**Cleanroom air-sampling robot: product brief**

**Who needs it, and why**
- Sterile-filling plants that own their monitoring equipment and repair it with their own technicians.
- People taking air samples are the largest source of particles in the room. The robot drives to each station, counts particles, exposes agar plates and stacks them again.

**What it is**
- A wheeled base, an exchangeable instrument module and a six-axis arm with a plate gripper.

**Targets**
- 100 robots a year.
- Base with everything fixed to it: within 700 x 550 mm.
- Module with arm: lifted off by two people without tools, 40 kg at most.
- Two air streams of 100 L/min, sampled 700 to 950 mm above the floor.
- 30 plates a round without help.
- Arm carries 3 kg, gripper included, centred 100 mm beyond the tool flange, at full stretch.
- Drives at 0.7 m/s and crosses 10 mm door sills.
- Three hours between charges at 260 W.
- With the power off, the arm holds its load.

**Must fit**
- 90 mm plates: 93 mm over the lid, 16 mm high.
- Tool flange ISO 9409-1-50-4-M6.
- Existing docks: two level 24 V contacts, 79 and 129 mm above the floor.

**Environment**
- Wiped daily with alcohol and hydrogen peroxide. Inlets take peroxide vapour.
- Exhaust air leaves through H14 filtration.

**Repairs**
- Fuses, and the electronics of any arm joint, are changed on the spot with the arm left standing.

**Cost and maker**
- Build cost: €45,000 without the two air instruments.
- The maker is a sheet-metal and machining shop that assembles by hand. No single part may need more than €3,000 of tooling.

# The design

**What the numbers ask for**

1. **The stretched arm is the main load case.** With a 246 mm upper arm and a 228 mm forearm, a load centred 100 mm beyond the flange hangs up to 710 mm from the shoulder: 3 kg x 9.81 x 0.71 = 21 N m. The links weigh an estimated 7.9 kg, centred about 315 mm out, and add 24 N m. The shoulder must hold 45 N m, the elbow about 24 and the first wrist joint about 8.

2. **With the arm at rest, the robot stays on its castors.** With a side castor swung inward, the tipping edge is 148 mm from the middle. The stretched arm tips with about 29 N m. The remaining weight, less the 300 N that the drive wheels carry, holds with about 72 N m. To the rear the edge is only 106 mm from the arm's axis: about 34 N m tips there, still less than half of what holds. In motion that may not be enough: J2 can brake the arm with 107 N m, and its brake ring with at least 100. J1, swinging it sideways, pushes with at least 107 / 0.71 = 150 N at 0.92 m above the floor, or 139 N m. So the controller keeps the arm folded over the deck while the base drives, and lets no part of the stretched arm move faster than 0.25 m/s. Links and load, 10.9 kg, then carry at most 0.5 x 10.9 x 0.25² = 0.34 J into a hard stop. To tip the robot takes at least 34² / (2 x 93 x 9.81 x 0.6) = 1.06 J, with 34 N m left to hold it at the rear and its centre of mass taken at 0.6 m, higher than it lies. A low speed doesn't limit the push against something fixed: there J1's 139 N m would still exceed the 72 that hold. So the controller must also stop the arm as soon as the motor currents show such a push; that has yet to be set. Both limits have yet to be tried, and other castors or wheel springs call for a new sum.

**Splitting 90 kg so that two people can service it**

3. **Heavy things stay below.** Two people lift the module, so whatever needn't leave with it goes into the base: the 14 kg battery, the wheel drives and the computer. Instruments, racks and arm form the module.

4. **The module lands on two rails, 314 mm apart.** A 10 mm pin and an 8 mm pin allow one orientation only. They reach full diameter in the chassis 9 mm before the module seats; the blind plug enters in the last 5 mm. Weight alone won't hold it: the shoulder's 107 N m peak exceeds 39 kg x 9.81 x 0.157 m = 60 N m. One hand knob per rail clamps it.

5. **The arm's moment gets its own path.** Pedestal, arm plate, two bulkheads and a 9.5 mm ladder chassis lead it to the rails. A thick stainless tub could do the same, but its weight would go straight onto the 40 kg limit. So arm plate, bulkheads, chassis and deck are aluminium, and the tub is 1.5 mm sheet; only its floor lies in the load's path, squeezed between chassis and rails.

**Crossing a sill with four castors and two driven wheels**

6. **The driven wheels are sprung.** With the front castors on a 10 mm step, the base's middle rises 5 mm and rigidly mounted wheels would lose the floor. Swing arms let each wheel drop 8 mm and rise 4. Each spring gives about 55 N; the 2:1 lever makes that 110 N, and motor and wheel add nearly 40 N.

7. **Drive.** A 150 mm wheel at 535°/s gives 0.7 m/s. At 5 N m each, the two wheels push with 133 N.

**Six joints from one kit**

8. **We build the joints ourselves.** A finished bought arm would save design work, but it would send the operator's repairs to the arm's maker. Strain wave gears of 100:1 suit a hollow joint; a planetary stage would bring backlash to the plate grip.

9. **Three joint sizes follow the moments.**
   - J1 and J2: 52 N m rated, 107 peak, 88 mm housing.
   - J3: 31 and 70 N m, 80 mm housing.
   - J4 to J6: 10 and 36 N m, 68 mm housing.

   J1 and J6 turn about axes that the load hardly twists. J5 sees about 6 N m. All six share rotor shaft, brake wheel, wire tube and driver board, which serves both cost and spares. A crossed roller bearing takes each joint's tilting moment.

10. **Motor power is tight.** 52 N m at 180°/s is 163 W, so the 220 W motor needs a gear efficiency of 74%. The motors add up to 790 W against a 600 W supply, so the controller paces them.

11. **A pin drops into a star wheel when power fails.** The wheel's ring slips at 1 N m on the rotor, or 100 N m at the shoulder before friction: above the 45 N m load. But friction in the gear adds to that: at 74% efficiency the ring slips only at 100 / 0.74 = 135 N m, above the gear's 107 N m peak. Either the ring must slip sooner, or the gear's limit for rare shocks must be shown to cover it. Four teeth catch the joint within a degree.

12. **Wires run inside.** Loose cores and a small plug pass a 7.8 mm tube through each joint. Along the arm, only the cable of the camera and distance sensor runs outside.

**Plates, sieve and air**

13. **One gripper handles dish, lid, sieve head and cover.** They measure 90, 93, 106 and 109 mm. Jaws opening from 80 to 115 mm take all four with a 35 mm stroke. The 6 mm pads hold a dish between 1 and 7 mm above its underside; the lid's skirt starts at 8 mm.

14. **Four open racks hold 14 plates each.** One starts empty to receive used plates, which leaves 42 for a round. A carousel would need another drive.

15. **The sampler has 300 jets of 0.6 mm.** At 100 L/min, air leaves them at about 20 m/s, 3 mm above the agar. The sieve head rests on a flat metal seat, so there is no O-ring to clean.

**Surfaces, power and stopping**

16. **Stainless 316 for the shells, anodised aluminium for the deck, painted or anodised aluminium on the arm.** Silicone bands cover the link screws. Each inlet has a vapour port, and each instrument exhausts through an H14 capsule.

17. **24 V below, 48 V for the arm.** The 960 Wh battery lasts 960 / 260 = 3.7 h. The stop button cuts wheel drivers and arm through a safety relay after 0.5 s and lets the brakes fall; the computer stays on.

**Making 100 a year**

- Shells and base frame: laser-cut and bent sheet, welded. The module's inner frame: laser-cut plate, screwed. Changes cost no tooling.
- Joint housings and forearm: A356 sand castings, seven per robot from six patterns. Die-casting moulds would break the tooling limit; milling from solid would waste most of the metal. Bores carry 1.5 mm of stock.
- Flanges, motor cases, motor plates and inlets: turned; a motor case's rim, stator bore and bearing seat are cut in one chucking.
- Rails, swing arms, rack parts and fingers: milled or turned aluminium.
- Rotor shafts and brake wheels: hardened 42CrMo4, ground.
- Insulators and plate stands: acetal.
- Bought: gears, bearings, motors, wheels, battery, sensors, gripper and instruments.

**Assembly and service**

1. Weld chassis, hood, tub and pedestal.
2. Fit castors, swing arms and wheels; set in the battery and the loaded electronics tray.
3. Lower the hood, screw it from below, plug in its leads through the open tower and close the lid. Bolt on the rails.
4. Build the module in the open, with hoses and cables in reach; bring the tub up round it last.
5. Set the module on its pins and tighten the knobs.
6. Build each joint: motor and gear from the output end, brake and board from the cap end. Join them from the foot outward, plug the wires and close the caps.
7. Fit gripper, camera and outer cable.

Four screws open the cover in the base's back to the three fuses. With the module off, four more open the tower to the plugs. Three screws open a joint's cap. All plugs are on top of the board, and its encoder ring pulls off.

**Check against the brief**

- Footprint: met, 599 x 482 mm against 700 x 550, over charging strips, bumper and stop button.
- Module mass: not shown. The estimate is about 39 kg against 40, so close that the module must be weighed before release; if it's too heavy, chassis and bulkheads must lose metal. Plates come out before lifting: a full load adds 42 x 0.04 = 1.7 kg. With the stiff arm support and a stainless deck it would be 42 kg. The deck, with the tabs and lips welded to it, is therefore anodised aluminium: 19 dm² x 0.027 dm x (8.0 - 2.7) kg/dm³ saves 2.7 kg. It scratches sooner, and bends nearly three times as far under the hands that lift the module.
- Module off without tools: met, two knobs.
- Flow of 100 L/min: instruments rated for it; to be tested with hoses and filters.
- Sampling height: met, agar at 820 mm, funnel mouth at 843 mm, between 700 and 950.
- 30 plates: room for 42. Reaching a rack's lowest plate needs the gripper swung about 5°; to be tested.
- 3 kg at full stretch: met for holding, 45 of 52 N m at J2, 24 of 31 at J3, 8 of 10 at J4. Full torque at full speed is to be tested.
- 0.7 m/s: met.
- 10 mm sill: missed from standstill. Two front castors need about 390 N, while the tyres grip with about 180 N at a friction of 0.6. Crossing at speed is to be tested. Larger castors and stronger wheel springs must bring the force below the grip; their sizes have to be worked out together with the tipping, which both make worse. The model that follows doesn't have them, and its release waits for them. For the climb the motors have a short peak of 15 N m each: 2 x 15 / 0.075 = 400 N.
- Three hours: met with a new battery, 3.7 h on its full rated energy. Three hours take 780 Wh, so reserve and ageing together may take no more than 18%. At 80% of its capacity, a common end of life, it gives only 768 Wh, so it must be replaced sooner.
- Holding without power: met on rating, 100, 65 and 35 N m by joint size against loads of 45, 24 and 8.
- Plates, tool flange and dock contacts: met. Racks open 95 mm for the 93 mm lids; the flange has four M6 on a 50 mm circle; the strips lie 79 and 129 mm above the floor.
- Cleaning, vapour and exhaust: provided for; to be tested.
- Repairs in place: met by access for the fuses, which sit behind a sealed cover in the base's back, one more seam to wipe. Under the tower's lid they would be out of reach until the module came off, and the arm with it. Met by access for the joints' electronics; the joint's encoder ring must be reset with a 1.4 mm fork.
- Cost: not costed. Shared joint parts, sand castings and laser-cut sheet serve it, but the parts list must be priced against €45,000 before release.
- Tooling: not shown. The six patterns with their core boxes have yet to be quoted, each against €3,000.

Other weak spots: the outer cable limits J1 and J5 to half a turn each way. The funnel's 69 mm dust cap is too small for the jaws and comes off by hand. Gear and bearing hole patterns must be checked against the suppliers' drawings.

design.py (build123d, millimetres) builds the pieces and their assembly, and ends with product, the parts list, where each made piece names the folder of its shop programs. Its other words: bodies: what moves as one, the first standing still; joins: how the copies of a body hold; joints: a tree, each at 0 in the pose drawn; stops: copies that meet at the end of a range; couples: gears, screws, belts and cables; rolls: how it runs on the floor; springs: their two ends; cables: drawn only; order: each copy with the way it comes from, and how far; show: about six seconds of the product at work; along: threaded on before the wire is fixed; yearly: how many are made in a year; spec: the ratings, loads, sizes and flows of such a product; drives: what moves each axis; tools: tool points with their payload; tolerances: datums, sizes and fits that matter, by piece. Part 1 of 5:

FILE: design.py
"""Cleanroom air-sampling robot: wheeled base, instrument module, six-axis arm and plate gripper. The front is +x."""
import math
from collections import defaultdict, namedtuple
from functools import cache
from itertools import pairwise

from build123d import *


# ---------------------------------------------------------------- stock and fasteners
SKIN, PLATE, HEAVY = 1.52, 3.04, 4.76  # 16 gauge, 11 gauge and 3/16 inch sheet; each is bent to a radius of its thickness
QUARTER, THREE_EIGHTHS, THREE_QUARTERS = 6.35, 9.53, 19.05
PITCH = {2: 0.4, 2.5: 0.45, 3: 0.5, 4: 0.7, 5: 0.8, 6: 1, 8: 1.25, 10: 1.5, 12: 1.75}
CORE = {2: 1.6, 2.5: 2.05, 3: 2.5, 4: 3.3, 5: 4.2, 6: 5, 8: 6.8, 10: 8.5}
CLEAR = {2: 2.4, 2.5: 2.9, 3: 3.4, 4: 4.5, 5: 5.5, 6: 6.6, 8: 9, 10: 10.5}
HEAD = {2: 3.8, 2.5: 4.5, 3: 5.5, 4: 7, 5: 8.5, 6: 10, 8: 13, 10: 16}
KEY = {2: 1.5, 2.5: 2, 3: 2.5, 4: 3, 5: 4, 6: 5, 8: 6, 10: 8}
CLINCH = {5: (6.4, 8.7, 2), 6: (8.7, 11, 4)}  # hole, body, height; the hardened stainless type, which clinches in 316
SLIP, BOND, PRESS = 0.04, 0.06, 0.04  # on the diameter: a pilot's play, a glue gap, interference

# ---------------------------------------------------------------- base
BASE_L, BASE_W, BASE_CUT = 550, 478, 51
BASE_Z, BASE_TOP, TOP_FOLD = 22, 282, 36
FLOOR_TOP, HOOD_H = BASE_Z + PLATE, BASE_TOP - SKIN - BASE_Z
LUG_LEG, LUG_W, LUG_HOLE, LUG_X, LUG_Y = 28, 20, 18, 95, 171
FRAME_Y, FRAME_H, FRAME_FOOT, FRAME_TOP, FRAME_FLANGE = 137, BASE_TOP - SKIN - FLOOR_TOP, 240, 290, 39
WHEEL_D, WHEEL_W, WHEEL_Y, AXLE_D = 150, 42, 188, 16
PIVOT_X, PIVOT_Z, PIVOT_D, PIVOT_PROUD, BUSH_D, BUSH_RIM, STOP_X, STOP_D = 95, 45, 16, 0.5, 18, 1.5, -62, 8
DROOP, BUMP = 5, 2.5  # degrees of a swing arm: its wheel drops 8 behind a sill and rises 4
PIVOT_SHOULDER = FRAME_Y + PLATE + PIVOT_PROUD
ARM_Y = PIVOT_SHOULDER + BUSH_RIM
PIVOT_END = ARM_Y + THREE_QUARTERS + 0.2
GEARBOX_D, GEARBOX_PILOT, GEARBOX_PCD, GEARMOTOR_L = 62, 36, 50, 130
SPRING_X, SPRING_D, SPRING_WIRE, SPRING_FITTED, SPRING_FREE, SPRING_COILS, SPRING_SEAT = -95, 19, 1.8, 60, 87, 10, 12  # 150 N on each drive wheel
CASTOR_X, CASTOR_Y, CASTOR_H, CASTOR_D, CASTOR_TRAIL, CASTOR_PLATE, CASTOR_HOLES, CASTOR_ROOM = 186, 168, 70, 50, 20, 50, 38, 96
BATTERY, BATTERY_Z, FOAM, FOAM_R, FOAM_GAP = (300, 262, 100), 114, (260, 24, 8), 3, 6
TRAY_Z, TRAY_L, TRAY_FLANGE, TRAY_SCREW = BATTERY_Z + SKIN + BATTERY[2] + FOAM_GAP, 290, 32, (100, 20)
POWER_BOARD, POWER_HOLES, POWER_X, STANDOFF, BOARD = (120, 110), (110, 100), -25, 8, 1.6  # under the tower's lid
Unit = namedtuple("Unit", "size at")  # a bought box, held from below by two M4 screws on its long axis
COMPUTER, SWITCH, CONVERTER_12 = Unit((104, 140, 46), (90, 0)), Unit((100, 56, 24), (-60, 92)), Unit((74, 32, 24), (-60, -88))
WHEEL_DRIVER, SAFETY_RELAY = Unit((110, 52, 28), (65, 98)), Unit((45, 110, 40), (-115, 0))
RAIL_L, RAIL_W, RAIL_H, RAIL_Y, RAIL_LEG, RAIL_BAR = 286, 31.75, 68, 157, 22, 14
RAIL_SCREW_X, PIN_X, KNOB_X, KNOB_SCREW, PAD_X, PAD, PAD_DEPTH = 132, -84, 74, 30, 108, (26, 14, 2), 1.7
PIN_D, LARGE_PIN_D, PIN_H, PIN_TAPER, PIN_PLAY = 8, 10, 14, 3.5, 0.3  # unlike pins take the module one way round only
TOWER_X, TOWER_L, TOWER_W, TOWER_H, TOWER_R = -25, 206, 216, 61, 10
TOWER_TOP, TOWER_RIM, TOWER_SCREWS = BASE_TOP + TOWER_H, 12, (188, 198)  # the lid is the hatch to the plugs
CONNECTOR_X, CONNECTOR, CONNECTOR_STEP, CONNECTOR_FLANGE, CONNECTOR_BODY, CONNECTOR_NOSE, CONNECTOR_SCREW = 9, 56, 2, 5, 38, 30, 23
CONNECTOR_IN, CONNECTOR_LEAD = 5, 1.5  # the pins centre the module before its plug enters
SCANNER_X, SCANNER_PLATE, SCANNER_BOLTS, SCANNER_SCREW = 200, 92, 76, 22
PUCK_X, PUCK_Z, BUTTON_Z, BUTTON_HOLE, STUD_HOLE = -196, 229, 164, 22.3, 12.5
MAIN_BEZEL, MAIN_BARREL = (36, 4), 16  # the battery's main switch, a low black lock opposite the stop button
MAIN_HOLE, MAIN_KEY, MAIN_DEPTH = 30.5, (4.8, 17.4), 52  # its hole, the notch that keeps it from turning, the depth of its body
DISPLAY_Z, DISPLAY, DISPLAY_BODY, DISPLAY_SCREWS = 206, (304, 102, 2.5), (290, 88, 24), (240, 40)
DISPLAY_FOAM, DISPLAY_GAP = 3, 2  # the gasket behind the glass, free and squeezed
NICHE_W, NICHE_Z, NICHE_H, NICHE_X, NICHE_BACK_W, NICHE_TILT, NICHE_EYE = 300, 32, 94, 190, 152, 25, 44
BUMPER = (364, 9, 5)
LIDAR, LIDAR_SCREWS, LIDAR_PLUG = 65, (48, 36), 14
CHARGE_PLATE, CHARGE_PLATE_Z, CHARGE_BLOCK, CHARGE_Z, CHARGE_CROWN = (266, 138, QUARTER), 95, (118, 72, 34), 104, 6
STRIP, STRIP_PITCH, STRIP_SCREWS, STRIP_SEAT = (96, 10, 16), 50, 60, 22
SLEEVE_D, SLEEVE_L, SLEEVE_HOLE = 8, 14, 8.2  # sleeves keep the live screws off the shell and locate the block
FUSE_Z, FUSE_COVER, FUSE_SCREWS, FUSE_OPENING, FUSE_WINDOW = 208, (124, 72), (110, 58), (96, 44), (74, 40)  # in the rear panel, within reach while the module stands
FUSE_BLOCK, FUSE_BLOCK_SCREW = (98, 48, 30), 42.5

# ---------------------------------------------------------------- module
MODULE_L, MODULE_W, MODULE_CUT, MODULE_Z = 480, 414, 49, BASE_TOP + RAIL_H
DECK_L, DECK_W, DECK_CUT, DECK_Z, DECK_T = 488, 420, 52, 588, 2.66  # 12 gauge in steel; in aluminium 10 gauge, 2.59, comes nearest
DECK_UNDER, TUB_FLOOR = DECK_Z - DECK_T, MODULE_Z + SKIN
DECK_FOAM, DECK_GAP, DECK_FOAM_W = 2, 1.4, 4  # the gasket on the tub's edge, free and squeezed
CHASSIS_W, SILL_W, END_RUNG, CHASSIS_TOP = 334, 40, 64, TUB_FLOOR + THREE_EIGHTHS  # it passes between the tub's grooves
GROOVE_Z, GROOVE_DEPTH, LIP_H, TAB_W, TAB_Y, TAB_WING = 542, 37, 9, 18, 74, 42
ARM_X, PEDESTAL_D, PEDESTAL_WALL, PEDESTAL_H, PEDESTAL_RING, FOOT_PCD, WIRE_HOLE = -60, 127, 2, 181, THREE_EIGHTHS, 106, 84
ARM_PLATE, BULKHEAD_X, BULKHEAD_W, BULKHEAD_SCREWS = (122, 170), 55, 300, (70, 138)
RACK_X, RACK_Y, RACK_W, RACK_R, RACK_FOOT, RACK_OPEN = 76, 135, 82, 61, 15, 95
RACK_POCKET = (74, 12)  # under each foot
ROD_D, ROD_L, ROD_X, ROD_Y, COLLAR_H, HORN_H = 9.525, 203, 32.5, 41.5, 20, 5
ROD_SEAT, ROD_SPIGOT, ROD_SET = 9.7, 6.5, 3  # a rod is let into foot and collar
COLLAR_LEAD, COLLAR_LEAD_H, COLLAR_EDGE = 30, 2, 1  # the lead-in's angle and its height under the horns; the chamfer underneath
DISH_D, DISH_LID, DISH_H = 90, 93, 16  # 90 mm Petri dish
INLET_X, INLET_FLANGE, INLET_BOSS, INLET_H, INLET_SOCKET, INLET_BORE, INLET_PORT_Z, SPIGOT_D = 175, 60, 26, 22, 8, 12, 10.5, 16
PORT_SEAT, PORT_FACE, PORT_WASHER, PORT_GAP = INLET_BOSS / 2 - 1.5, 10.5, (5, 9, 1), 0.8  # a spot face for the vapour fitting; its washer, free and squeezed
PROBE_TUBE, PROBE_WALL, SAMPLER_TUBE, SAMPLER_WALL = 14.287, 2, 19.05, 1.2
FUNNEL_D, FUNNEL_Z, FUNNEL_H, FUNNEL_SOCKET = 66, 755, 88, 25
BOWL_Z, BOWL_D, BOWL_HUB, SIEVE_RING_D, SIEVE_BEAD, SIEVE_D, SIEVE_Z, SIEVE_TOP = 807, 100, 10, 106, (109, 3), 82, 16, 34.5
BOWL_SEAT, BOWL_FLOOR, BOWL_RIM, HEAD_PLAY = 2, 3, 5.5, 0.4  # the dish stands on its pins above the rim, free for the fingers
LIFT_OFF = 60
JET_D, JET_SECTORS, JET_RINGS = 0.6, 12, ((9, 1), (15, 3), (21, 4), (26, 5), (31, 6), (36, 6))  # radius, jets in a sector: 300 in all
STAND_AT, STAND_D, STAND_H, STAND_POST, STAND_DISC = (141, 102), 82, 86, (27, 46), 92
HOLDER_AT, HOLDER_D, HOLDER_H, HOLDER_POST, HOLDER_PINS = (95, 6), 51, 36, (12, 44), 38
CAP_AT, CAP_D, CAP_H = (120, -135), 69, 17
DECK_LIDAR_AT, DECK_LIDAR_Z, POST_W, POST_BACK = (182, -68), 52, 70, 8
READER_ANGLE, READER_R, READER_Z, READER = 27, 98, 690, (50, 50, 48)
MODULE_FEET, MODULE_FOOT = (388, 304), (20, 15, 10)  # lifted off, the module stands on them with its plug 8 off the bench; across, high, stud
GLAND_Y, GROMMET, PLUG_FLANGE, PLUG_BACK = 102, 10, 7.5, 14
INLET_PILOT, INLET_HOLE, HOSE, HOSE_CLIP = (21, 2.2), 21.2, (15, 21), 7
COUNTER, SAMPLER = Unit((100, 150, 150), (-INLET_X, 0)), Unit((110, 130, 150), (INLET_X, 0))
CONTROLLER, CONVERTER_48 = Unit((47, 180, 128), (82, 0)), Unit((70, 110, 40), (ARM_X, -90))
MODULE_SWITCH = Unit((SWITCH.size[1], SWITCH.size[0], SWITCH.size[2]), (ARM_X, 95))
FILTER_D, FILTER_H, FILTER_Y, FILTER_OUTLET, FILTER_SCREW = 56, 70, 122, 28, 21
EXHAUST_HOSE, EXHAUST_Z = (12, 15), 132  # a silicone elbow from each instrument's outlet over its filter's spigot; the outlet's height

# ---------------------------------------------------------------- arm
SHOULDER_H, UPPER_ARM, FOREARM, WRIST_OFFSET, WRIST, FLANGE = 151, 246, 228, 115, 117.5, 105
YAW, LIFT, ELBOW, TURN = -51, 134, 33, 3
# A joint's z runs from its output seam toward its cap
# Strain wave component sets CSG-2A, 100:1, long cup, in their catalogue sizes. The wave generator is the solid one that takes a hollow shaft;
# "length" runs from the cup's foot to the circular spline's back, and is the catalogue's 33.5, 32.5 or 28.5 without the Oldham hub
Gear = namedtuple("Gear", "size d pcd screws rim step step_h length cup boss boss_t bore boss_pcd boss_screws boss_screw")
GEAR_20 = Gear(20, 70, 62, 16, 7.5, 54, 3, 29, 51, 32, 3, 16, 24, 8, 5)
GEAR_17 = Gear(17, 60, 54, 16, 6.5, 48, 2.5, 26.5, 43, 27.2, 3, 10, 19, 6, 5)
GEAR_14 = Gear(14, 50, 44, 8, 6, 38, 2, 23.5, 36, 23, 2.4, 11, 17, 6, 4)
Size = namedtuple("Size", "name d bore room socket land tie_pcd ties gear race out_pcd out_screw motor air_gap case lug_r rim slant radials")
LARGE = Size("Large", 88, 82, 80, 78, 74, 76, 9, GEAR_20, 64, 44, 4, 60, 36, 65, 37.5, 102, 7, 8)
MEDIUM = Size("Medium", 80, 72, 72, 70, 64, 66, 9, GEAR_17, 55, 36, 4, 52, 31, 57, 33.5, 102, 7, 8)
SMALL = Size("Small", 68, 62, 61, 58, 54, 56, 6, GEAR_14, 45, 30, 3, 43, 27, 48, 28, 93, 20, 6)  # the rear bearing passes its stator's bore with 0.5 all round
Tee = namedtuple("Tee", "size at reach")  # a housing: where its branch stands, and how far it reaches to the next seam
FOREARM_SET = 2.5
LARGE_TEE = Tee(LARGE, 62, 53)
ELBOW_TEE = Tee(MEDIUM, LARGE_TEE.at, LARGE_TEE.reach)
WRIST_1_TEE = Tee(SMALL, 53, 45)
WRIST_2_TEE = Tee(SMALL, 69, WRIST_OFFSET + FOREARM_SET - WRIST_1_TEE.at)
WRIST_3_TEE = Tee(SMALL, WRIST_2_TEE.at, WRIST - WRIST_2_TEE.at)
CAP_END, TOOL_CAP_END, CAP_TOP, CAP_SCREWS, CAP_WASHER = 118, 134, 5, (0, 120, 240), 0.5
SEAM, SOCKET, BAND, BAND_GRIP, GASKET, GASKET_GAP, CAST_STOCK = 0.5, 8, 1, 0.4, 0.5, 0.4, 1.5
CLOCK_PIN, CLOCK_PIN_OUT, CLOCK_SLOT, CLOCK_SLOT_DEPTH = 3, 3, 3.175, 6  # a spigot's pin and its slot in the socket
FLANGE_FLOOR, LAND_TOP, MOTOR_PLATE_Z, CASE_Z, LEDGE_Z, LEDGE_END = -2.5, 4.7, 42, 46, 50, 57
RACE_W, RACE_WEB, RACE_NEST, RACE_PILOT, CUP_ROOM, PLATE_SPIGOT = 12, 8, 7, 2, 1, 2  # the cup stands on the output bearing's web, nested in its inner ring
FRONT_BEARING_Z, STATOR_Z, STATOR_L, REAR_BEARING_Z, CASE_END = 46, 52, 20, 72.8, 79
SHAFT_Z, BRAKE_Z, MAGNET_Z, SHAFT_END, BOARD_Z, TUBE_END, GUARD_TOP = 33, 80, 85, 88, 90, 98, 99
BEARING_ID, BEARING_OD, BEARING_W, BEARING_SEAT, SLIDING_SEAT = 17, 26, 5, 25.99, 26.01  # 6803: the front one in an M7 seat, the rear one sliding in H7
WAVE_WASHER, END_PLAY = (21, 25.8, 0.3), 0.1  # it preloads both bearings from behind; the rotor's way until it lies flat
WASHER_ROOM = WAVE_WASHER[2] + END_PLAY
CASE_SHOULDER = REAR_BEARING_Z + BEARING_W + WASHER_ROOM
ROTOR_SEAL_GAP = 0.3  # between the seal's back and the front bearing
SHAFT_TIP, SHAFT_BORE, BRAKE_BORE, ROTOR_SEAT, OUTPUT_SCREWS = 16, 12, 17.5, 19.5, 8
BUSH_BORE, BUSH_SEAT, BUSH_Z = 9.55, 12.7, SHAFT_END - HEAVY  # 3/8 x 1/2 x 3/16 inch
WIRE_TUBE, WIRE_TUBE_BORE, TUBE_Z = 9.48, 7.8, FLANGE_FLOOR + 1  # ground from 3/8 inch tube; it passes the smallest cup's bore and screw heads
WINDOW_D, WINDOW_Z, CAP_LUG = 20, 68, (8, 12)
# Each encoder ring has two tracks of poles 1.28 wide, whose field dies within 2 mm: neither ring reaches the other's chip
ENCODER_D, ENCODER_T, ENCODER_R = 28, 2, 11.2  # ring, its thickness, radius of its chip
MOTOR_RING_GAP, JOINT_RING_GAP, RING_SETTING = 1.35, 1.4, 0.5  # each ring's gap to the board; the joint's ring can be set so far each way
GAP_BAND = 0.03  # plus or minus, on the faces that set the motor ring's gap and the wave washer's room
POST_R, POSTS, SOLENOID_ANGLE, SOLENOID_SCREW, LEADS_R, LEADS_ANGLE = 17.5, (60, 180, 300), 120, (16.8, 8.2), 18.5, 198
MOTOR_PLUG, BRAKE_PLUG, MOTOR_NOTCH, BRAKE_NOTCH = (18.8, 240, 14), (23.5, 83, 7), (169, 3.5), (99, 2.2)  # on top of the board: radius, angle, height; their leads' notches: angle, radius
BRAKE_PIN, PIN_TIP, PIN_COLLAR, PIN_STROKE, PIN_Z = 3, 14.5, (20.2, 23), 3.3, BRAKE_Z + 2.2
STAR_D, STAR_ROOT, STAR_TEETH, STAR_TOOTH = 28, 21.5, 4, 36  # the brake wheel; a tooth keeps the pin out for so many degrees
DRIVER_D, DRIVER_HOLE, PLUG_R, TUBE_PLUG, BRANCH_PLUG, PLUG_H, WIRE_NOTCH = 58, 14, 22.5, 150, 330, 8, 24
FOOT_D, FOOT_H, FOOT_POCKET, FOOT_LEDGE, FOOT_BORE, FOOT_SEAT = 129, SHOULDER_H - LARGE_TEE.at - SEAM, 17, 30, 11, 20
UPPER_TUBE_L, UPPER_WAIST, UPPER_BORES = UPPER_ARM - 2 * (LARGE_TEE.reach - SEAM), 76, (68, 60.325)
ELBOW_MOUTH, FOREARM_END, FOREARM_WALL = LARGE_TEE.reach + FOREARM_SET - SEAM, FOREARM - WRIST_1_TEE.reach + SEAM, 4
# Round sections of the forearm: a point on the outside of the bend and one on the inside, as (along the forearm, along the elbow's axis)
ELBOW_ROWS = [((-40, ELBOW_MOUTH - SOCKET), (40, ELBOW_MOUTH - SOCKET)), ((-37, 27), (41, 43)), ((-28, 5), (43, 40)), ((-12, -14), (46, 37)), ((11, -27), (51, 35)),
              ((38, -32), (60, 33)), ((68, -32), (77, 32)), ((103, -32), (103, 32)), ((130, -32), (130, 32)), ((158, -33), (158, 33)), ((FOREARM_END, -34), (FOREARM_END, 34))]
FOREARM_CLIP, WRIST_CLIP, CLIP_W = 95, 24, 6

# ---------------------------------------------------------------- tool: z is 0 on the flange's face
TOOL_FLANGE_H, TOOL_PCD, TOOL_PILOT, TOOL_DOWEL = FLANGE - WRIST_3_TEE.at - SEAM, 50, 31.5, 6  # ISO 9409-1-50-4-M6
TOOL_PORT_Z, TOOL_BUTTON_ANGLE = 17, -103
TOOL_BOARD_D, TOOL_BOARD_Z, TOOL_BOARD_SCREW, TOOL_PLUGS = 37, 12.5, 15.5, {"bus": (5, -7), "tool": (5, 5), "button": (11, 0)}
ADAPTER_D, ADAPTER_T, EAR_X, EAR_T, EAR_W, EAR_H, EAR_SCREW = 68, 7, 32, 9, 30, 27, (8, -13)
GRIPPER_ROWS = [(-ADAPTER_T, 66, 66), (-19, 66, 66), (-31, 65, 66), (-44, 59, 65), (-57, 53, 64), (-70, 50, 64), (-83, 49, 64), (-96, 48, 64)]  # z, thickness, width
NOSE_Z, JAW_Z, JAW_Y, JAW_SCREWS, JAW_IN, JAW_OUT = -110, -118, 8, (12, 20), 7, 10.5
KNUCKLE_T, FINGER_Y, FINGER_T, FINGER_TOP, FINGER_TIP, FINGER_SCREWS = 12.7, 52, 6, -160, -226, (-164.5, -172)
FINGER_LEDGE, JAW_DOWELS = 3, (3.5, sum(JAW_SCREWS) / 2)  # the ledge stays 2 behind the pads
GRIP_PAD, GRIP_PADS = (6, 12, 5), (-186, -212)  # narrow enough to take a dish below its lid
GRIPPER_SEAMS, SEAM_LINE = (-15, -93), 0.5
CAMERA, CAMERA_Z, CAMERA_SCREW_Z, SENSOR_X, SENSOR_SHELF = (42, 128, 40), -43, -42, 58, -26

UP, DOWN = (Align.CENTER, Align.CENTER, Align.MIN), (Align.CENTER, Align.CENTER, Align.MAX)
CUT = Mode.SUBTRACT
X, Y, Z = Vector(1, 0, 0), Vector(0, 1, 0), Vector(0, 0, 1)
SIDES = (1, -1)


# ================================================================ sketches and features that many pieces share
def tan(angle):
    return math.tan(math.radians(angle))


def polar(r, angle, z=0):
    return Vector(r * math.cos(math.radians(angle)), r * math.sin(math.radians(angle)), z)


def spaced(count):
    """Angles of a ring of screws, none on the +x axis."""
    return [(k + 0.5) * 360 / count for k in range(count)]


def corners(dx, dy, z=0):
    return [(i * dx / 2, j * dy / 2, z) for i in SIDES for j in SIDES]


def facing(at, out, x=None):
    """A place whose z points out of a face."""
    return Location(Plane(origin=at, x_dir=x, z_dir=out))


def below(points, z):
    return [facing((p[0], p[1], z), -Z) for p in map(tuple, points)]


def outline(points, plane=Plane.XY):
    """A face through (u, v); a third number breaks that corner, a negative one rounds it."""
    flat, path, rounds = [Vector(*p[:2]) for p in points], [], []
    for k, (p, here) in enumerate(zip(points, flat)):
        size = p[2] if len(p) > 2 else 0
        if size > 0:
            path += [here + (flat[n % len(flat)] - here).normalized() * size for n in (k - 1, k + 1)]
        else:
            path.append(here)
            rounds += [(here, -size)] * (size < 0)
    if sum(a.X * b.Y - b.X * a.Y for a, b in zip(path, path[1:] + path[:1])) < 0:
        path.reverse()
    face = Face(Wire.make_polygon(path))
    for here, radius in rounds:
        face = face.fillet_2d(radius, [face.vertices().sort_by_distance(here)[0]])
    return plane * face


def half(points):
    """Half the section of a round piece, as (radius, z)."""
    return outline(points, Plane.XZ)


def ring(inner, outer, z0, z1, edge=0):
    return half([(inner / 2, z0), (outer / 2, z0, edge), (outer / 2, z1, edge), (inner / 2, z1)])


def octagon(length, width, cut, inset=0, radius=0):
    a, b, c = length / 2 - inset, width / 2 - inset, cut - inset * (2 - math.sqrt(2))
    return outline([(x, y, -radius) for x, y in ((a, c - b), (a, b - c), (a - c, b), (c - a, b), (-a, b - c), (-a, c - b), (c - a, -b), (a - c, -b))])


def bent(points, t, plane=Plane.XY, radius=None):
    """The section of a bent sheet: one face runs through the points, the metal lies to their left."""
    path, r = [Vector(*p) for p in points], radius or t
    ways = [(b - a).normalized() for a, b in zip(path, path[1:])]
    near, far = [], []
    for k, p in enumerate(path):
        before, after = ways[max(k - 1, 0)], ways[min(k, len(ways) - 1)]
        q, turn = p + Z.cross(before + after) * (t / (1 + before.dot(after))), before.cross(after).Z
        outer, inner = (0, 0) if abs(turn) < 1e-9 else (r + t, r) if turn > 0 else (r, r + t)
        near.append((p.X, p.Y, -outer))
        far.append((q.X, q.Y, -inner))
    return outline(near + far[::-1], plane)


def hole(d, depth):
    Cylinder(d / 2, depth, align=DOWN, mode=CUT)


def tapped(d, depth):
    """A blind thread, drilled three pitches deeper."""
    hole(d, depth)
    hole(CORE[d], depth + 3 * PITCH[d])


def counterbored(d, depth, head_depth):
    hole(CLEAR[d], depth)
    hole(HEAD[d] + 1, head_depth)


def countersunk(d, depth):
    hole(CLEAR[d], depth)
    Cone(d / 2, 1.12 * d, 0.62 * d, align=DOWN, mode=CUT)


def unit_screws(unit, side=1):
    (length, width, _), (x, y) = unit
    return [Vector(x + k * (length / 2 - 14), side * y) if length > width else Vector(x, side * y + k * (width / 2 - 14)) for k in SIDES]


def side_length(length, cut):
    """Between the inner corners of an eight-sided shell."""
    return length - 2 * cut - 2 * SKIN * tan(22.5)


def end_section(length, width, cut):
    """An end face with its two wings; the face lies on x = 0."""
    x, y = side_length(length, cut) / 2 - length / 2 + SKIN / math.sqrt(2), width / 2 - SKIN + SKIN / math.sqrt(2)
    return bent([(x, -y), (0, cut - width / 2), (0, width / 2 - cut), (x, y)], SKIN)


def on_wing(width, cut, side, along, z):
    """A place on the outside of an end panel's wing."""
    return facing(Vector(0, side * (width / 2 - cut), z) + polar(along, side * 135), polar(1, side * 45), polar(1, side * 45 + 90))


# ================================================================ base: chassis
LUGS = [Location((i * LUG_X, j * (BASE_W / 2 - SKIN), FLOOR_TOP), 90 * j) for i in SIDES for j in SIDES] + [
    Location((i * (BASE_L / 2 - SKIN), j * LUG_Y, FLOOR_TOP), 90 - 90 * i) for i in SIDES for j in SIDES]
LUG_SCREWS = [(lug * Pos(-LUG_HOLE, 0, 0)).position for lug in LUGS]
AXLE_Z = WHEEL_D / 2
PIVOT = Vector(PIVOT_X, PIVOT_Z - AXLE_Z)  # from the wheel's axle, in the swing arm's plane
STOP_LOW, STOP_HIGH = (PIVOT + (X * STOP_X - PIVOT).rotate(Axis.Z, angle) for angle in (DROOP, -BUMP))
STOP_MIDDLE, STOP_HOLE = (STOP_LOW + STOP_HIGH) / 2, round(STOP_D + (STOP_HIGH - STOP_LOW).length, 1)


def make_floor_plate():
    with BuildPart() as part:
        extrude(octagon(BASE_L, BASE_W, BASE_CUT, SKIN + 0.5, 3), PLATE)
        with BuildSketch():
            with Locations(*[(0, side * BASE_W / 2) for side in SIDES]):
                RectangleRounded(WHEEL_D - 10, BASE_W - 2 * ARM_Y - 2 * THREE_QUARTERS, 6)
            with Locations(*corners(2 * CASTOR_X, 2 * CASTOR_Y)):
                Circle(CASTOR_ROOM / 2)
            with Locations(*[(p.X, p.Y) for p in LUG_SCREWS]):
                Circle(CLEAR[5] / 2)
        extrude(amount=PLATE, mode=CUT)
    return part.part


def make_frame_side():
    with BuildPart() as part:
        extrude(bent([(FRAME_FLANGE, FRAME_H), (0, FRAME_H), (0, 0)], PLATE, Plane.YZ), FRAME_TOP / 2, both=True)
        for side in SIDES:
            step = [(side * FRAME_FOOT / 2, 0), (side * FRAME_FOOT / 2, 60, -10), (side * FRAME_TOP / 2, 85), (side * FRAME_TOP / 2, 0)]
            extrude(outline(step, Plane.XZ), PLATE, both=True, mode=CUT)
        with BuildSketch(Plane.XZ):
            with Locations((0, AXLE_Z - FLOOR_TOP)):
                for at, d in ((PIVOT, THREE_QUARTERS + 0.3), (STOP_MIDDLE, STOP_HOLE)):
                    with Locations(*[(side * at.X, at.Y) for side in SIDES]):
                        Circle(d / 2)
                with Locations((0, -2)):
                    Circle(GEARBOX_D / 2 + 8)
            with Locations((0, 172)):
                RectangleRounded(230, 60, 12)
            with Locations(*[(side * TRAY_SCREW[0], TRAY_Z + TRAY_SCREW[1] - FLOOR_TOP) for side in SIDES]):
                Circle(CLEAR[5] / 2)
        extrude(amount=PLATE, both=True, mode=CUT)
        with Locations(*[(side * RAIL_SCREW_X, RAIL_Y - FRAME_Y, FRAME_H) for side in SIDES]):
            hole(CLINCH[6][0], PLATE)
    return part.part


def make_battery_tray():
    end = BATTERY[0] / 2 + 2 * SKIN + 0.5
    with BuildPart() as part:
        extrude(bent([(-end, 28), (-end, 0), (end, 0), (end, 28)], SKIN, Plane.XZ), FRAME_Y, both=True)
        with BuildSketch():
            with GridLocations(BATTERY[0] / 2 - 8, 0, 2, 1):
                RectangleRounded(118, 216, 12)
        extrude(amount=SKIN, mode=CUT)
    return part.part


def make_castor_bracket():
    leg, top = CASTOR_ROOM / 2 + 2 + HEAVY, CASTOR_H + HEAVY - FLOOR_TOP
    with BuildPart() as part:
        extrude(bent([(leg, 0), (leg, top), (-leg, top), (-leg, 0)], HEAVY, Plane.XZ), CASTOR_PLATE / 2, both=True)
        with Locations(*corners(CASTOR_HOLES, CASTOR_HOLES, top)):
            hole(5, HEAVY)
    return part.part


def make_spring_bracket():
    middle = PIVOT_PROUD + BUSH_RIM + THREE_QUARTERS / 2
    with BuildPart() as part:
        extrude(outline([(-16, -middle), (16, -middle), (16, 13, -6), (-16, 13, -6)]), THREE_EIGHTHS)
        with Locations((0, 0, THREE_EIGHTHS)):
            hole(10, THREE_EIGHTHS)
    return part.part


def make_swing_arm():
    """Flat in x and y, the axle at the origin. The pivot lies low, so that braking lifts the base little."""
    tail, boss, belly = SPRING_X - 14, PIVOT_X + 17, 36
    with BuildPart() as part:
        extrude(outline([(tail, -SPRING_SEAT, -4), (-70, -SPRING_SEAT, -20), (-28, -belly, -24), (28, -belly, -24), (boss, PIVOT.Y - 17, -12),
                         (boss, PIVOT.Y + 13, -12), (28, belly, -24), (-28, belly, -24), (-70, SPRING_SEAT, -20), (tail, SPRING_SEAT, -4)]), THREE_QUARTERS)
        with Locations((0, 0, THREE_QUARTERS)):
            hole(GEARBOX_PILOT, THREE_QUARTERS)
            with PolarLocations(GEARBOX_PCD / 2, 4, 45):
                hole(CLEAR[5], THREE_QUARTERS)
            with Locations(PIVOT):
                hole(BUSH_D, THREE_QUARTERS)
            with Locations((STOP_X, 0)):
                hole(STOP_D - 0.02, THREE_QUARTERS)
        with Locations(facing((SPRING_X, SPRING_SEAT, THREE_QUARTERS / 2), Y)):
            tapped(8, 14)
    return part.part


def make_pivot_axle():
    """Runs through both frame sides and carries a swing arm on each end."""
    journal, bar = (PIVOT_D - 0.05) / 2, THREE_QUARTERS / 2
    with BuildPart() as part:
        revolve(half([(0, -PIVOT_END), (journal, -PIVOT_END, 0.6), (journal, -PIVOT_SHOULDER), (bar, -PIVOT_SHOULDER),
                      (bar, PIVOT_SHOULDER), (journal, PIVOT_SHOULDER), (journal, PIVOT_END, 0.6), (0, PIVOT_END)]), Axis.Z)
        with Locations(*[facing(Z * side * PIVOT_END, Z * side) for side in SIDES]):
            tapped(6, 12)
    return part.part


def make_wheel_spring():
    with BuildPart() as part:
        revolve(ring(SPRING_D - 2 * SPRING_WIRE, SPRING_D, 0, SPRING_FITTED), Axis.Z)
    return part.part


TRAY_UNITS = [(COMPUTER, 1), (SWITCH, 1), (CONVERTER_12, 1), (SAFETY_RELAY, 1), (WHEEL_DRIVER, 1), (WHEEL_DRIVER, -1)]


def make_electronics_tray():
    with BuildPart() as part:
        extrude(bent([(-FRAME_Y, TRAY_FLANGE), (-FRAME_Y, 0), (FRAME_Y, 0), (FRAME_Y, TRAY_FLANGE)], PLATE, Plane.YZ), TRAY_L / 2, both=True)
        with Locations(*[p + Z * PLATE for unit, side in TRAY_UNITS for p in unit_screws(unit, side)]):
            hole(CLEAR[4], PLATE)
        with Locations(*[Vector(p) + X * POWER_X for p in corners(*POWER_HOLES, PLATE)]):
            hole(4.2, PLATE)
        with Locations(*[facing((i * TRAY_SCREW[0], j * FRAME_Y, TRAY_SCREW[1]), Y * j) for i in SIDES for j in SIDES]):
            hole(CLINCH[5][0], PLATE)
    return part.part


def pad(length, width, t, radius):
    with BuildPart() as part:
        with BuildSketch():
            RectangleRounded(length, width, radius)
        extrude(amount=t)
    return part.part


def make_battery_pad():
    return pad(*FOAM, FOAM_R)


def make_power_board():
    with BuildPart() as part:
        with BuildSketch():
            RectangleRounded(*POWER_BOARD, 3)
            with GridLocations(*POWER_HOLES, 2, 2):
                Circle(1.6, mode=CUT)
        extrude(amount=BOARD)
    return part.part


# ================================================================ base: hood
BASE_SIDE = side_length(BASE_L, BASE_CUT)
WING_MIDDLE = BASE_CUT / math.sqrt(2)
INNER_FRONT = BASE_L / 2 - SKIN
NICHE_SPLAY = math.degrees(math.atan2((NICHE_W - NICHE_BACK_W) / 2, INNER_FRONT - NICHE_X))
NICHE_LIDAR = facing((NICHE_EYE * tan(NICHE_TILT), 0, NICHE_EYE), X - Z * tan(NICHE_TILT), Y)
NICHE_WIRE = Vector(NICHE_H * tan(NICHE_TILT) + LIDAR_PLUG, 0, NICHE_H + SKIN)


def make_base_top():
    a, b, fold = BASE_L / 2, BASE_W / 2, BASE_W / 2 - 2 * SKIN
    with BuildPart() as part:
        extrude(bent([(b, SKIN - TOP_FOLD), (b, SKIN), (-b, SKIN), (-b, SKIN - TOP_FOLD)], SKIN, Plane.YZ), BASE_SIDE / 2, both=True)
        end = [(a - BASE_CUT + 2 * SKIN, -fold), (a, BASE_CUT - b, -2 * SKIN), (a, b - BASE_CUT, -2 * SKIN), (a - BASE_CUT + 2 * SKIN, fold)]
        extrude(outline(end + [(-p[0], -p[1], *p[2:]) for p in end]), SKIN)
        with BuildSketch():
            with Locations((TOWER_X, 0)):
                RectangleRounded(TOWER_L - 2 * TOWER_RIM, TOWER_W - 2 * TOWER_RIM, 15)
            with GridLocations(2 * RAIL_SCREW_X, 2 * RAIL_Y, 2, 2):
                Circle(CLEAR[6] / 2)
            with Locations((PUCK_X, 0)):
                Circle(STUD_HOLE / 2)
            with Locations((SCANNER_X, 0)):
                RectangleRounded(56, 56, 4)
                with GridLocations(SCANNER_BOLTS, SCANNER_BOLTS, 2, 2):
                    Circle(CLEAR[4] / 2)
        extrude(amount=SKIN, mode=CUT)
    return part.part


def make_front_panel():
    with BuildPart() as part:
        extrude(end_section(BASE_L, BASE_W, BASE_CUT), HOOD_H)
        with BuildSketch(Plane.YZ):
            with Locations((0, DISPLAY_Z - BASE_Z)):
                RectangleRounded(DISPLAY_BODY[0] + 1, DISPLAY_BODY[1] + 1, 2)
            with Locations((0, NICHE_Z + NICHE_H / 2 - BASE_Z)):
                RectangleRounded(NICHE_W, NICHE_H, 1)
        extrude(amount=-SKIN, mode=CUT)
    return part.part


def make_rear_panel():
    with BuildPart() as part:
        extrude(end_section(BASE_L, BASE_W, BASE_CUT), HOOD_H)
        with Locations(*[facing((0, y, CHARGE_Z - BASE_Z + z), X) for y, z, _ in corners(STRIP_SCREWS, STRIP_PITCH)]):
            hole(SLEEVE_HOLE, SKIN)
        with Locations(*[facing((0, y, FUSE_Z - BASE_Z + z), X) for y, z, _ in corners(*FUSE_SCREWS)]):
            hole(CLEAR[3], SKIN)
        with BuildSketch(Plane.YZ):
            with Locations((0, FUSE_Z - BASE_Z)):
                RectangleRounded(*FUSE_OPENING, 6)
        extrude(amount=-SKIN, mode=CUT)
        with Locations(*[on_wing(BASE_W, BASE_CUT, side, WING_MIDDLE, z - BASE_Z) for side, z in zip(SIDES, (BUTTON_Z, PUCK_Z))]):
            hole(BUTTON_HOLE, SKIN)  # IEC 60947-5-1, 22 mm
        with Locations(on_wing(BASE_W, BASE_CUT, 1, WING_MIDDLE, PUCK_Z - BASE_Z)):
            hole(STUD_HOLE, SKIN)
        with Locations(on_wing(BASE_W, BASE_CUT, -1, WING_MIDDLE, BUTTON_Z - BASE_Z)):
            hole(MAIN_HOLE, SKIN)  # IEC 60947-5-1, 30 mm with key
            Box(*MAIN_KEY, SKIN, align=(Align.CENTER, Align.MIN, Align.MAX), mode=CUT)
    return part.part


def make_side_panel():
    with BuildPart() as part:
        Box(BASE_SIDE, BASE_TOP - TOP_FOLD - BASE_Z, SKIN, align=(Align.CENTER, Align.MIN, Align.MAX))
    return part.part


def make_hood_lug():
    with BuildPart() as part:
        extrude(bent([(-LUG_LEG, 0), (0, 0), (0, LUG_LEG)], HEAVY, Plane.XZ), LUG_W / 2, both=True)
        with Locations((-LUG_HOLE, 0, HEAVY)):
            hole(5, HEAVY)
    return part.part


def make_niche():
    """Floor, leaning back and roof of the lidar's niche."""
    depth, lean = INNER_FRONT - NICHE_X, NICHE_H * tan(NICHE_TILT)
    back = NICHE_BACK_W / 2 + 3 + (lean + 5) * tan(NICHE_SPLAY)
    with BuildPart() as part:
        extrude(bent([(depth, 0), (0, 0), (lean, NICHE_H), (depth, NICHE_H)], SKIN, Plane.XZ), NICHE_W / 2 + 3, both=True)
        for side in SIDES:
            plan = [(-10, side * back), (lean + 5, side * back), (depth, side * (NICHE_W / 2 + 3)), (-10, side * (NICHE_W / 2 + 3))]
            extrude(outline(plan), 2 * NICHE_H, both=True, mode=CUT)
        with Locations(*[NICHE_LIDAR * Pos(p) for p in corners(*LIDAR_SCREWS)]):
            hole(CLEAR[3], SKIN)
        with Locations(NICHE_WIRE):
            hole(GROMMET, SKIN)
    return part.part


def make_niche_cheek():
    reach = lambda z: (INNER_FRONT - NICHE_X - z * tan(NICHE_TILT)) / math.cos(math.radians(NICHE_SPLAY)) - 1.2
    with BuildPart() as part:
        extrude(outline([(0, 0), (reach(0), 0, 3), (reach(NICHE_H), NICHE_H, 2), (0, NICHE_H)]), SKIN / 2, both=True)
    return part.part


def make_tower_wall():
    with BuildPart() as part:
        extrude(bent([(0, -TOWER_W / 2), (TOWER_L / 2, -TOWER_W / 2), (TOWER_L / 2, TOWER_W / 2), (0, TOWER_W / 2)], SKIN, radius=TOWER_R), TOWER_H - PLATE)
    return part.part


def make_tower_rim():
    length, width = TOWER_L - 2 * SKIN, TOWER_W - 2 * SKIN
    with BuildPart() as part:
        with BuildSketch():
            RectangleRounded(length, width, TOWER_R + 1)
            RectangleRounded(length - 2 * TOWER_RIM, width - 2 * TOWER_RIM, TOWER_R, mode=CUT)
        extrude(amount=PLATE)
        with Locations(*corners(*TOWER_SCREWS, PLATE)):
            hole(3, PLATE)
    return part.part


def make_tower_lid():
    with BuildPart() as part:
        with BuildSketch():
            RectangleRounded(TOWER_L, TOWER_W, TOWER_R + SKIN)
            with Locations((CONNECTOR_X - TOWER_X, 0)):
                RectangleRounded(CONNECTOR_BODY + 1, CONNECTOR_BODY + 1, 6, mode=CUT)
                with Locations(*[(k * CONNECTOR_SCREW, k * CONNECTOR_SCREW) for k in SIDES]):
                    Circle(1.8, mode=CUT)
        extrude(amount=PLATE)
        with Locations(*corners(*TOWER_SCREWS, PLATE)):
            countersunk(3, PLATE)
    return part.part


def make_scanner_plate():
    with BuildPart() as part:
        with BuildSketch():
            RectangleRounded(SCANNER_PLATE, SCANNER_PLATE, 8)
            Circle(8, mode=CUT)
            with GridLocations(SCANNER_BOLTS, SCANNER_BOLTS, 2, 2):
                Circle(CLEAR[4] / 2, mode=CUT)
            with Locations(*[(k * SCANNER_SCREW, k * SCANNER_SCREW) for k in SIDES]):
                Circle(CLEAR[3] / 2, mode=CUT)
        extrude(amount=PLATE)
    return part.part


def make_display_clamp():
    """A bridge behind the display, whose legs bear on the front panel."""
    leg, end = DISPLAY_BODY[2] - SKIN - DISPLAY_GAP, DISPLAY_BODY[0] / 2 + 6
    with BuildPart() as part:
        extrude(bent([(-end, leg), (-end, -SKIN), (end, -SKIN), (end, leg)], SKIN, Plane.XZ), 32, both=True)
        with Locations(*corners(*DISPLAY_SCREWS)):
            hole(CLEAR[4], SKIN)
        hole(24, SKIN)
    return part.part


def make_display_gasket():
    with BuildPart() as part:
        with BuildSketch():
            RectangleRounded(*DISPLAY[:2], 3)
            RectangleRounded(DISPLAY_BODY[0] + 1, DISPLAY_BODY[1] + 1, 2, mode=CUT)
        extrude(amount=DISPLAY_FOAM)
    return part.part


def make_bumper():
    length, height, depth = BUMPER
    with BuildPart() as part:
        extrude(outline([(0, 0), (depth, 0, 1.5), (depth, height, 1.5), (0, height)], Plane.XZ), length / 2, both=True)
    return part.part


def insulator(length, height, t, rise):
    with BuildPart() as part:
        with BuildSketch():
            RectangleRounded(length, height, 8)
            with Locations(*[(x, y + rise) for x, y, _ in corners(STRIP_SCREWS, STRIP_PITCH)]):
                Circle(SLEEVE_HOLE / 2, mode=CUT)
        extrude(amount=t)
    return part.part


def make_charging_plate():
    return insulator(*CHARGE_PLATE, CHARGE_Z - CHARGE_PLATE_Z)


def make_charging_backing():
    return insulator(STRIP_SCREWS + 30, STRIP_PITCH + 30, QUARTER, 0)


def make_fuse_rim():
    """Welded behind the rear panel; takes the cover's screws and carries the fuse block."""
    with BuildPart() as part:
        with BuildSketch():
            RectangleRounded(*FUSE_COVER, 8)
            RectangleRounded(*FUSE_WINDOW, 4, mode=CUT)
        extrude(amount=PLATE)
        with Locations(*corners(*FUSE_SCREWS, PLATE)):
            hole(3, PLATE)
        with Locations(*[(side * FUSE_BLOCK_SCREW, 0, PLATE) for side in SIDES]):
            countersunk(3, PLATE)
    return part.part


def make_fuse_gasket():
    with BuildPart() as part:
        with BuildSketch():
            RectangleRounded(*FUSE_COVER, 8)
            RectangleRounded(*FUSE_OPENING, 6, mode=CUT)
            with GridLocations(*FUSE_SCREWS, 2, 2):
                Circle(CLEAR[3] / 2, mode=CUT)
        extrude(amount=GASKET)
    return part.part


def make_fuse_cover():
    with BuildPart() as part:
        with BuildSketch():
            RectangleRounded(*FUSE_COVER, 8)
            with GridLocations(*FUSE_SCREWS, 2, 2):
                Circle(CLEAR[3] / 2, mode=CUT)
        extrude(amount=PLATE)
    return part.part


def crowned(length, height, crown):
    """A section across y whose front is an arc."""
    with BuildSketch(Plane.XZ, mode=Mode.PRIVATE) as sketch:
        with BuildLine():
            Polyline((-length / 2, height - crown), (-length / 2, 0), (length / 2, 0), (length / 2, height - crown))
            ThreePointArc((length / 2, height - crown), (0, height), (-length / 2, height - crown))
        make_face()
    return sketch.sketch


def make_charging_block():
    length, height, depth = CHARGE_BLOCK
    with BuildPart() as part:
        extrude(crowned(length, depth, CHARGE_CROWN), height / 2, both=True)
        with BuildSketch(Plane.XY.offset(STRIP_SEAT)):
            with GridLocations(0, STRIP_PITCH, 1, 2):
                SlotOverall(STRIP[0] + 0.4, STRIP[1] + 0.4)
        extrude(amount=depth, mode=CUT)
        with Locations(*corners(STRIP_SCREWS, STRIP_PITCH, STRIP_SEAT)):
            hole(CLEAR[5], STRIP_SEAT)
    return part.part


def make_charging_strip():
    length, width, height = STRIP
    with BuildPart() as part:
        with BuildSketch():
            SlotOverall(length, width)
        extrude(amount=height + 1)
        extrude(crowned(length + 2, height, 4), width, both=True, mode=Mode.INTERSECT)
        with Locations(*[facing((side * STRIP_SCREWS / 2, 0, 0), -Z) for side in SIDES]):
            tapped(5, 9)
    return part.part


def make_rail():
    inner = RAIL_L / 2 - RAIL_LEG
    with BuildPart() as part:
        extrude(outline([(-RAIL_L / 2, 0), (-inner, 0), (-inner, RAIL_H - RAIL_BAR, -9), (inner, RAIL_H - RAIL_BAR, -9), (inner, 0), (RAIL_L / 2, 0),
                         (RAIL_L / 2, RAIL_H, -2), (-RAIL_L / 2, RAIL_H, -2)], Plane.XZ), RAIL_W / 2, both=True)
        with BuildSketch(Plane.XY.offset(RAIL_H)):
            with GridLocations(PAD_X, 0, 3, 1):
                SlotOverall(PAD[0] + 3, PAD[1] + 3)
        extrude(amount=-PAD_DEPTH, mode=CUT)
        with Locations(*[(side * RAIL_SCREW_X, 0, RAIL_H) for side in SIDES]):
            counterbored(6, RAIL_H, 7)
        with Locations((PIN_X, 0, RAIL_H)):
            hole(6, RAIL_BAR)
        with Locations((KNOB_X, 0, RAIL_H)):
            hole(CLEAR[6], RAIL_BAR)
    return part.part


def make_rail_pad():
    with BuildPart() as part:
        with BuildSketch():
            SlotOverall(*PAD[:2])
        extrude(amount=PAD[2])
    return part.part


# ================================================================ module
MODULE_SIDE, MODULE_H = side_length(MODULE_L, MODULE_CUT), DECK_UNDER - MODULE_Z
CHASSIS_UNITS = (COUNTER, SAMPLER, CONTROLLER, CONVERTER_48, MODULE_SWITCH)
TUB_H, BULKHEAD_H = MODULE_H - DECK_GAP, DECK_UNDER - THREE_EIGHTHS - CHASSIS_TOP
RACKS = [Vector(ARM_X + i * RACK_X, j * RACK_Y, DECK_Z) for j in (-1, 1) for i in (-1, 1)]
RODS = corners(2 * ROD_X, 2 * ROD_Y)
FOOT_BOLTS, FOOT_DOWELS = [polar(FOOT_PCD / 2, angle) for angle in spaced(4)], [X * side * FOOT_PCD / 2 for side in SIDES]
TABS = [facing((0, side * TAB_Y, MODULE_H - LIP_H / 2), X, Y) for side in SIDES] + [on_wing(MODULE_W, MODULE_CUT, side, TAB_WING, MODULE_H - LIP_H / 2) for side in SIDES]
POST_SCREWS = [Vector(-POST_BACK / 2, side * 10) for side in SIDES]
FILTERS, KNOBS = [Vector(side * INLET_X, FILTER_Y) for side in (-1, 1)], [Vector(side * KNOB_X, -side * RAIL_Y) for side in SIDES]
BULKHEAD_FEET = [(ARM_X + i * BULKHEAD_X, j * y) for i in SIDES for j in SIDES for y in BULKHEAD_SCREWS]
PLUG_SCREWS = [(CONNECTOR_X + k * CONNECTOR_SCREW, -k * CONNECTOR_SCREW) for k in SIDES]
FLOOR_SCREWS = [(x, y) for x, y, _ in corners(2 * INLET_X, 2 * RAIL_Y)] + [(ARM_X, 0)]
RUNGS = [(-INLET_X, END_RUNG), (ARM_X - BULKHEAD_X, 22), (ARM_X, 24), (CONNECTOR_X, CONNECTOR + 8), (CONTROLLER.at[0], 24), (INLET_X, END_RUNG)]  # of the chassis: x and width


def filter_screws(at):
    return [at + X * side * FILTER_SCREW for side in SIDES]

def underside_holes(more):
    """What passes both the chassis and the tub's floor: the two exhausts, the plug's nose and the rails' pins."""
    with BuildSketch(mode=Mode.PRIVATE) as sketch:
        with Locations(*FILTERS):
            Circle(FILTER_OUTLET / 2)
        with Locations((CONNECTOR_X, 0)):
            RectangleRounded(CONNECTOR_NOSE + 1 + more, CONNECTOR_NOSE + 1 + more, 4)
        with Locations((PIN_X, -RAIL_Y)):
            Circle((LARGE_PIN_D + PIN_PLAY + more) / 2)
        with Locations((-PIN_X, RAIL_Y)):
            SlotCenterToCenter(2, PIN_D + PIN_PLAY + more, rotation=math.degrees(math.atan2(RAIL_Y, -PIN_X)))
    return sketch.sketch


def make_module_chassis():
    """A ladder that carries the instruments; its sills lead the arm's moment from the bulkheads into rails and knobs."""
    with BuildPart() as part:
        with BuildSketch():
            RectangleRounded(2 * INLET_X + END_RUNG, CHASSIS_W, 10)
            for (a, a_wide), (b, b_wide) in pairwise(RUNGS):
                start, end = a + a_wide / 2, b - b_wide / 2
                with Locations(((start + end) / 2, 0)):
                    RectangleRounded(end - start, CHASSIS_W - 2 * SILL_W, 8, mode=CUT)
            add(underside_holes(0), mode=CUT)
        extrude(amount=THREE_EIGHTHS)
        unit_feet = [p for unit in CHASSIS_UNITS for p in unit_screws(unit)] + [p for at in FILTERS for p in filter_screws(at)]
        for d, spots in ((3, PLUG_SCREWS), (4, unit_feet), (5, BULKHEAD_FEET)):
            with Locations(*below(spots, 0)):
                countersunk(d, THREE_EIGHTHS)
        for d, spots in ((5, FLOOR_SCREWS), (6, corners(*MODULE_FEET)), (CLINCH[6][0], KNOBS)):
            with Locations(*below(spots, 0)):
                hole(d, THREE_EIGHTHS)
    return part.part


def make_module_floor():
    with BuildPart() as part:
        extrude(octagon(MODULE_L, MODULE_W, MODULE_CUT, SKIN, 3), SKIN)
        with BuildSketch():
            add(underside_holes(0.7))
            with Locations(*FLOOR_SCREWS):
                Circle(CLEAR[5] / 2)
            with Locations(*KNOBS):
                Circle(CLEAR[8] / 2)
            with GridLocations(*MODULE_FEET, 2, 2):
                Circle(CLEAR[6] / 2)
        extrude(amount=SKIN, mode=CUT)
    return part.part


def make_module_end():
    groove, start = DECK_UNDER - LIP_H - GROOVE_Z, (MODULE_CUT - GROOVE_DEPTH) * math.sqrt(2) + SKIN
    with BuildPart() as part:
        extrude(end_section(MODULE_L, MODULE_W, MODULE_CUT), TUB_H)
        with BuildSketch(*[Plane(on_wing(MODULE_W, MODULE_CUT, side, start + 40, GROOVE_Z - MODULE_Z + groove / 2)) for side in SIDES]):
            RectangleRounded(80, groove, 3)
        extrude(amount=2 * SKIN, both=True, mode=CUT)
        with Locations(*TABS):
            hole(CLEAR[3], SKIN)
    return part.part


def make_module_side():
    """Side face, ledge and the back of the grip groove; each of the three runs up to the end panels' wings for its seam."""
    ledge, short = GROOVE_Z - MODULE_Z, MODULE_SIDE / 2
    long = short + GROOVE_DEPTH - SKIN - 0.05
    with BuildPart() as part:
        extrude(bent([(0, 0), (0, ledge), (-GROOVE_DEPTH, ledge), (-GROOVE_DEPTH, TUB_H)], SKIN, Plane.YZ), long, both=True)
        for side in SIDES:
            plan = [(short, 1), (short, -2 * SKIN), (short + SKIN - 0.05, -2 * SKIN), (long - SKIN, SKIN - GROOVE_DEPTH), (long - SKIN, -2 * GROOVE_DEPTH), (long, -2 * GROOVE_DEPTH), (long, 1)]
            extrude(outline([(side * x, y) for x, y in plan]), ledge + SKIN, mode=CUT)
    return part.part


def make_deck_gasket():
    """Lies on the end panels and on the backs of the grip grooves."""
    plan = MODULE_L, MODULE_W - 2 * GROOVE_DEPTH, MODULE_CUT - GROOVE_DEPTH
    with BuildPart() as part:
        extrude(octagon(*plan, SKIN - DECK_FOAM_W, DECK_FOAM_W), DECK_FOAM)
        extrude(octagon(*plan, SKIN, 1), DECK_FOAM, mode=CUT)
    return part.part


def make_groove_lip():
    with BuildPart() as part:
        Box(MODULE_SIDE, LIP_H, SKIN, align=DOWN)
    return part.part


def make_deck():
    with BuildPart() as part:
        extrude(octagon(DECK_L, DECK_W, DECK_CUT, radius=20), DECK_T)
        with BuildSketch():
            with Locations((ARM_X, 0)):
                Circle(WIRE_HOLE / 2)
                with Locations(*FOOT_BOLTS):
                    Circle(CLEAR[6] / 2)
            with Locations(*[(rack.X + x, rack.Y + y) for rack in RACKS for x, y, _ in RODS]):
                Circle(CLEAR[5] / 2)
            with Locations(*[Vector(DECK_LIDAR_AT) + p for p in POST_SCREWS]):
                Circle(CLEAR[4] / 2)
            with GridLocations(2 * INLET_X, 0, 2, 1):
                Circle(INLET_HOLE / 2)
            for at, d in ((STAND_AT, CLEAR[8]), (HOLDER_AT, CLEAR[5]), ((ARM_X, GLAND_Y), STUD_HOLE), (Vector(DECK_LIDAR_AT) + X * LIDAR_PLUG, GROMMET)):
                with Locations(at):
                    Circle(d / 2)
        extrude(amount=DECK_T, mode=CUT)
    return part.part


def make_deck_tab():
    with BuildPart() as part:
        Box(TAB_W, LIP_H, HEAVY, align=DOWN)
        hole(3, HEAVY)
    return part.part


def make_bulkhead():
    foot, top = BULKHEAD_W / 2, ARM_PLATE[1] / 2
    with BuildPart() as part:
        extrude(outline([(-foot, 0), (-48, 0), (-48, 62, -20), (48, 62, -20), (48, 0), (foot, 0), (foot, 30, -10), (top, BULKHEAD_H), (-top, BULKHEAD_H), (-foot, 30, -10)]),
                THREE_EIGHTHS / 2, both=True)
        window = [(64, 78, -36), (64, 22, -8), (foot - 18, 22, -8), (top - 12, BULKHEAD_H - 22, -12)]
        extrude(outline(window + [(-x, y, r) for x, y, r in window[::-1]]), THREE_EIGHTHS, both=True, mode=CUT)
        with Locations(*[facing((side * x, 0, 0), -Y) for side in SIDES for x in BULKHEAD_SCREWS], *[facing((side * BULKHEAD_SCREWS[0], BULKHEAD_H, 0), Y) for side in SIDES]):
            tapped(5, 12)
    return part.part


def make_arm_plate():
    with BuildPart() as part:
        with BuildSketch():
            RectangleRounded(ARM_PLATE[0] + 6, ARM_PLATE[1], 5)
            Circle(WIRE_HOLE / 2, mode=CUT)
        extrude(amount=-THREE_EIGHTHS)
        with Locations(*FOOT_BOLTS):
            hole(CLEAR[6], THREE_EIGHTHS)
        with GridLocations(2 * BULKHEAD_X, 2 * BULKHEAD_SCREWS[0], 2, 2):
            countersunk(5, THREE_EIGHTHS)
    return part.part


def tube(d, wall, length):
    with BuildPart() as part:
        revolve(ring(d - 2 * wall, d, 0, length), Axis.Z)
    return part.part


READER_WIRE_Z = READER_Z + PLATE + READER[2] / 2


def make_pedestal():
    with BuildPart() as part:
        revolve(ring(PEDESTAL_D - 2 * PEDESTAL_WALL, PEDESTAL_D, 0, PEDESTAL_H), Axis.Z)
        with Locations(facing(polar(PEDESTAL_D / 2, READER_ANGLE, READER_WIRE_Z - DECK_Z), polar(1, READER_ANGLE))):
            hole(GROMMET, 2 * PEDESTAL_WALL)
    return part.part


def make_pedestal_ring():
    with BuildPart() as part:
        revolve(ring(88, PEDESTAL_D - 2 * PEDESTAL_WALL - 0.3, 0, PEDESTAL_RING), Axis.Z)
        with Locations(*[p + Z * PEDESTAL_RING for p in FOOT_BOLTS]):
            hole(6, PEDESTAL_RING)
        with Locations(*[p + Z * PEDESTAL_RING for p in FOOT_DOWELS]):
            hole(4.98, PEDESTAL_RING)
    return part.part


def make_reader_shelf():
    with BuildPart() as part:
        extrude(outline([(40, -READER[1] / 2), (READER_R + READER[0] / 2, -READER[1] / 2, -12), (READER_R + READER[0] / 2, READER[1] / 2, -12), (40, READER[1] / 2)]), PLATE)
        Cylinder(PEDESTAL_D / 2, PLATE, align=UP, mode=CUT)
        with Locations(*[(READER_R, side * (READER[1] / 2 - 14), PLATE) for side in SIDES]):
            hole(CLEAR[4], PLATE)
    return part.part


def make_rack_foot():
    with BuildPart() as part:
        with BuildSketch():
            Circle(RACK_R)
            Rectangle(RACK_W, 2 * RACK_R + 2, mode=Mode.INTERSECT)
            fillet(vertices(), 4)
        extrude(amount=RACK_FOOT)
        chamfer(faces().sort_by(Axis.Z)[-1].edges(), 1)
        with Locations(*[(x, y, RACK_FOOT) for x, y, _ in RODS]):
            hole(CLEAR[5], RACK_FOOT)
            hole(ROD_SEAT, ROD_SET)
        Cylinder(RACK_POCKET[0] / 2, RACK_POCKET[1], align=UP, mode=CUT)
    return part.part
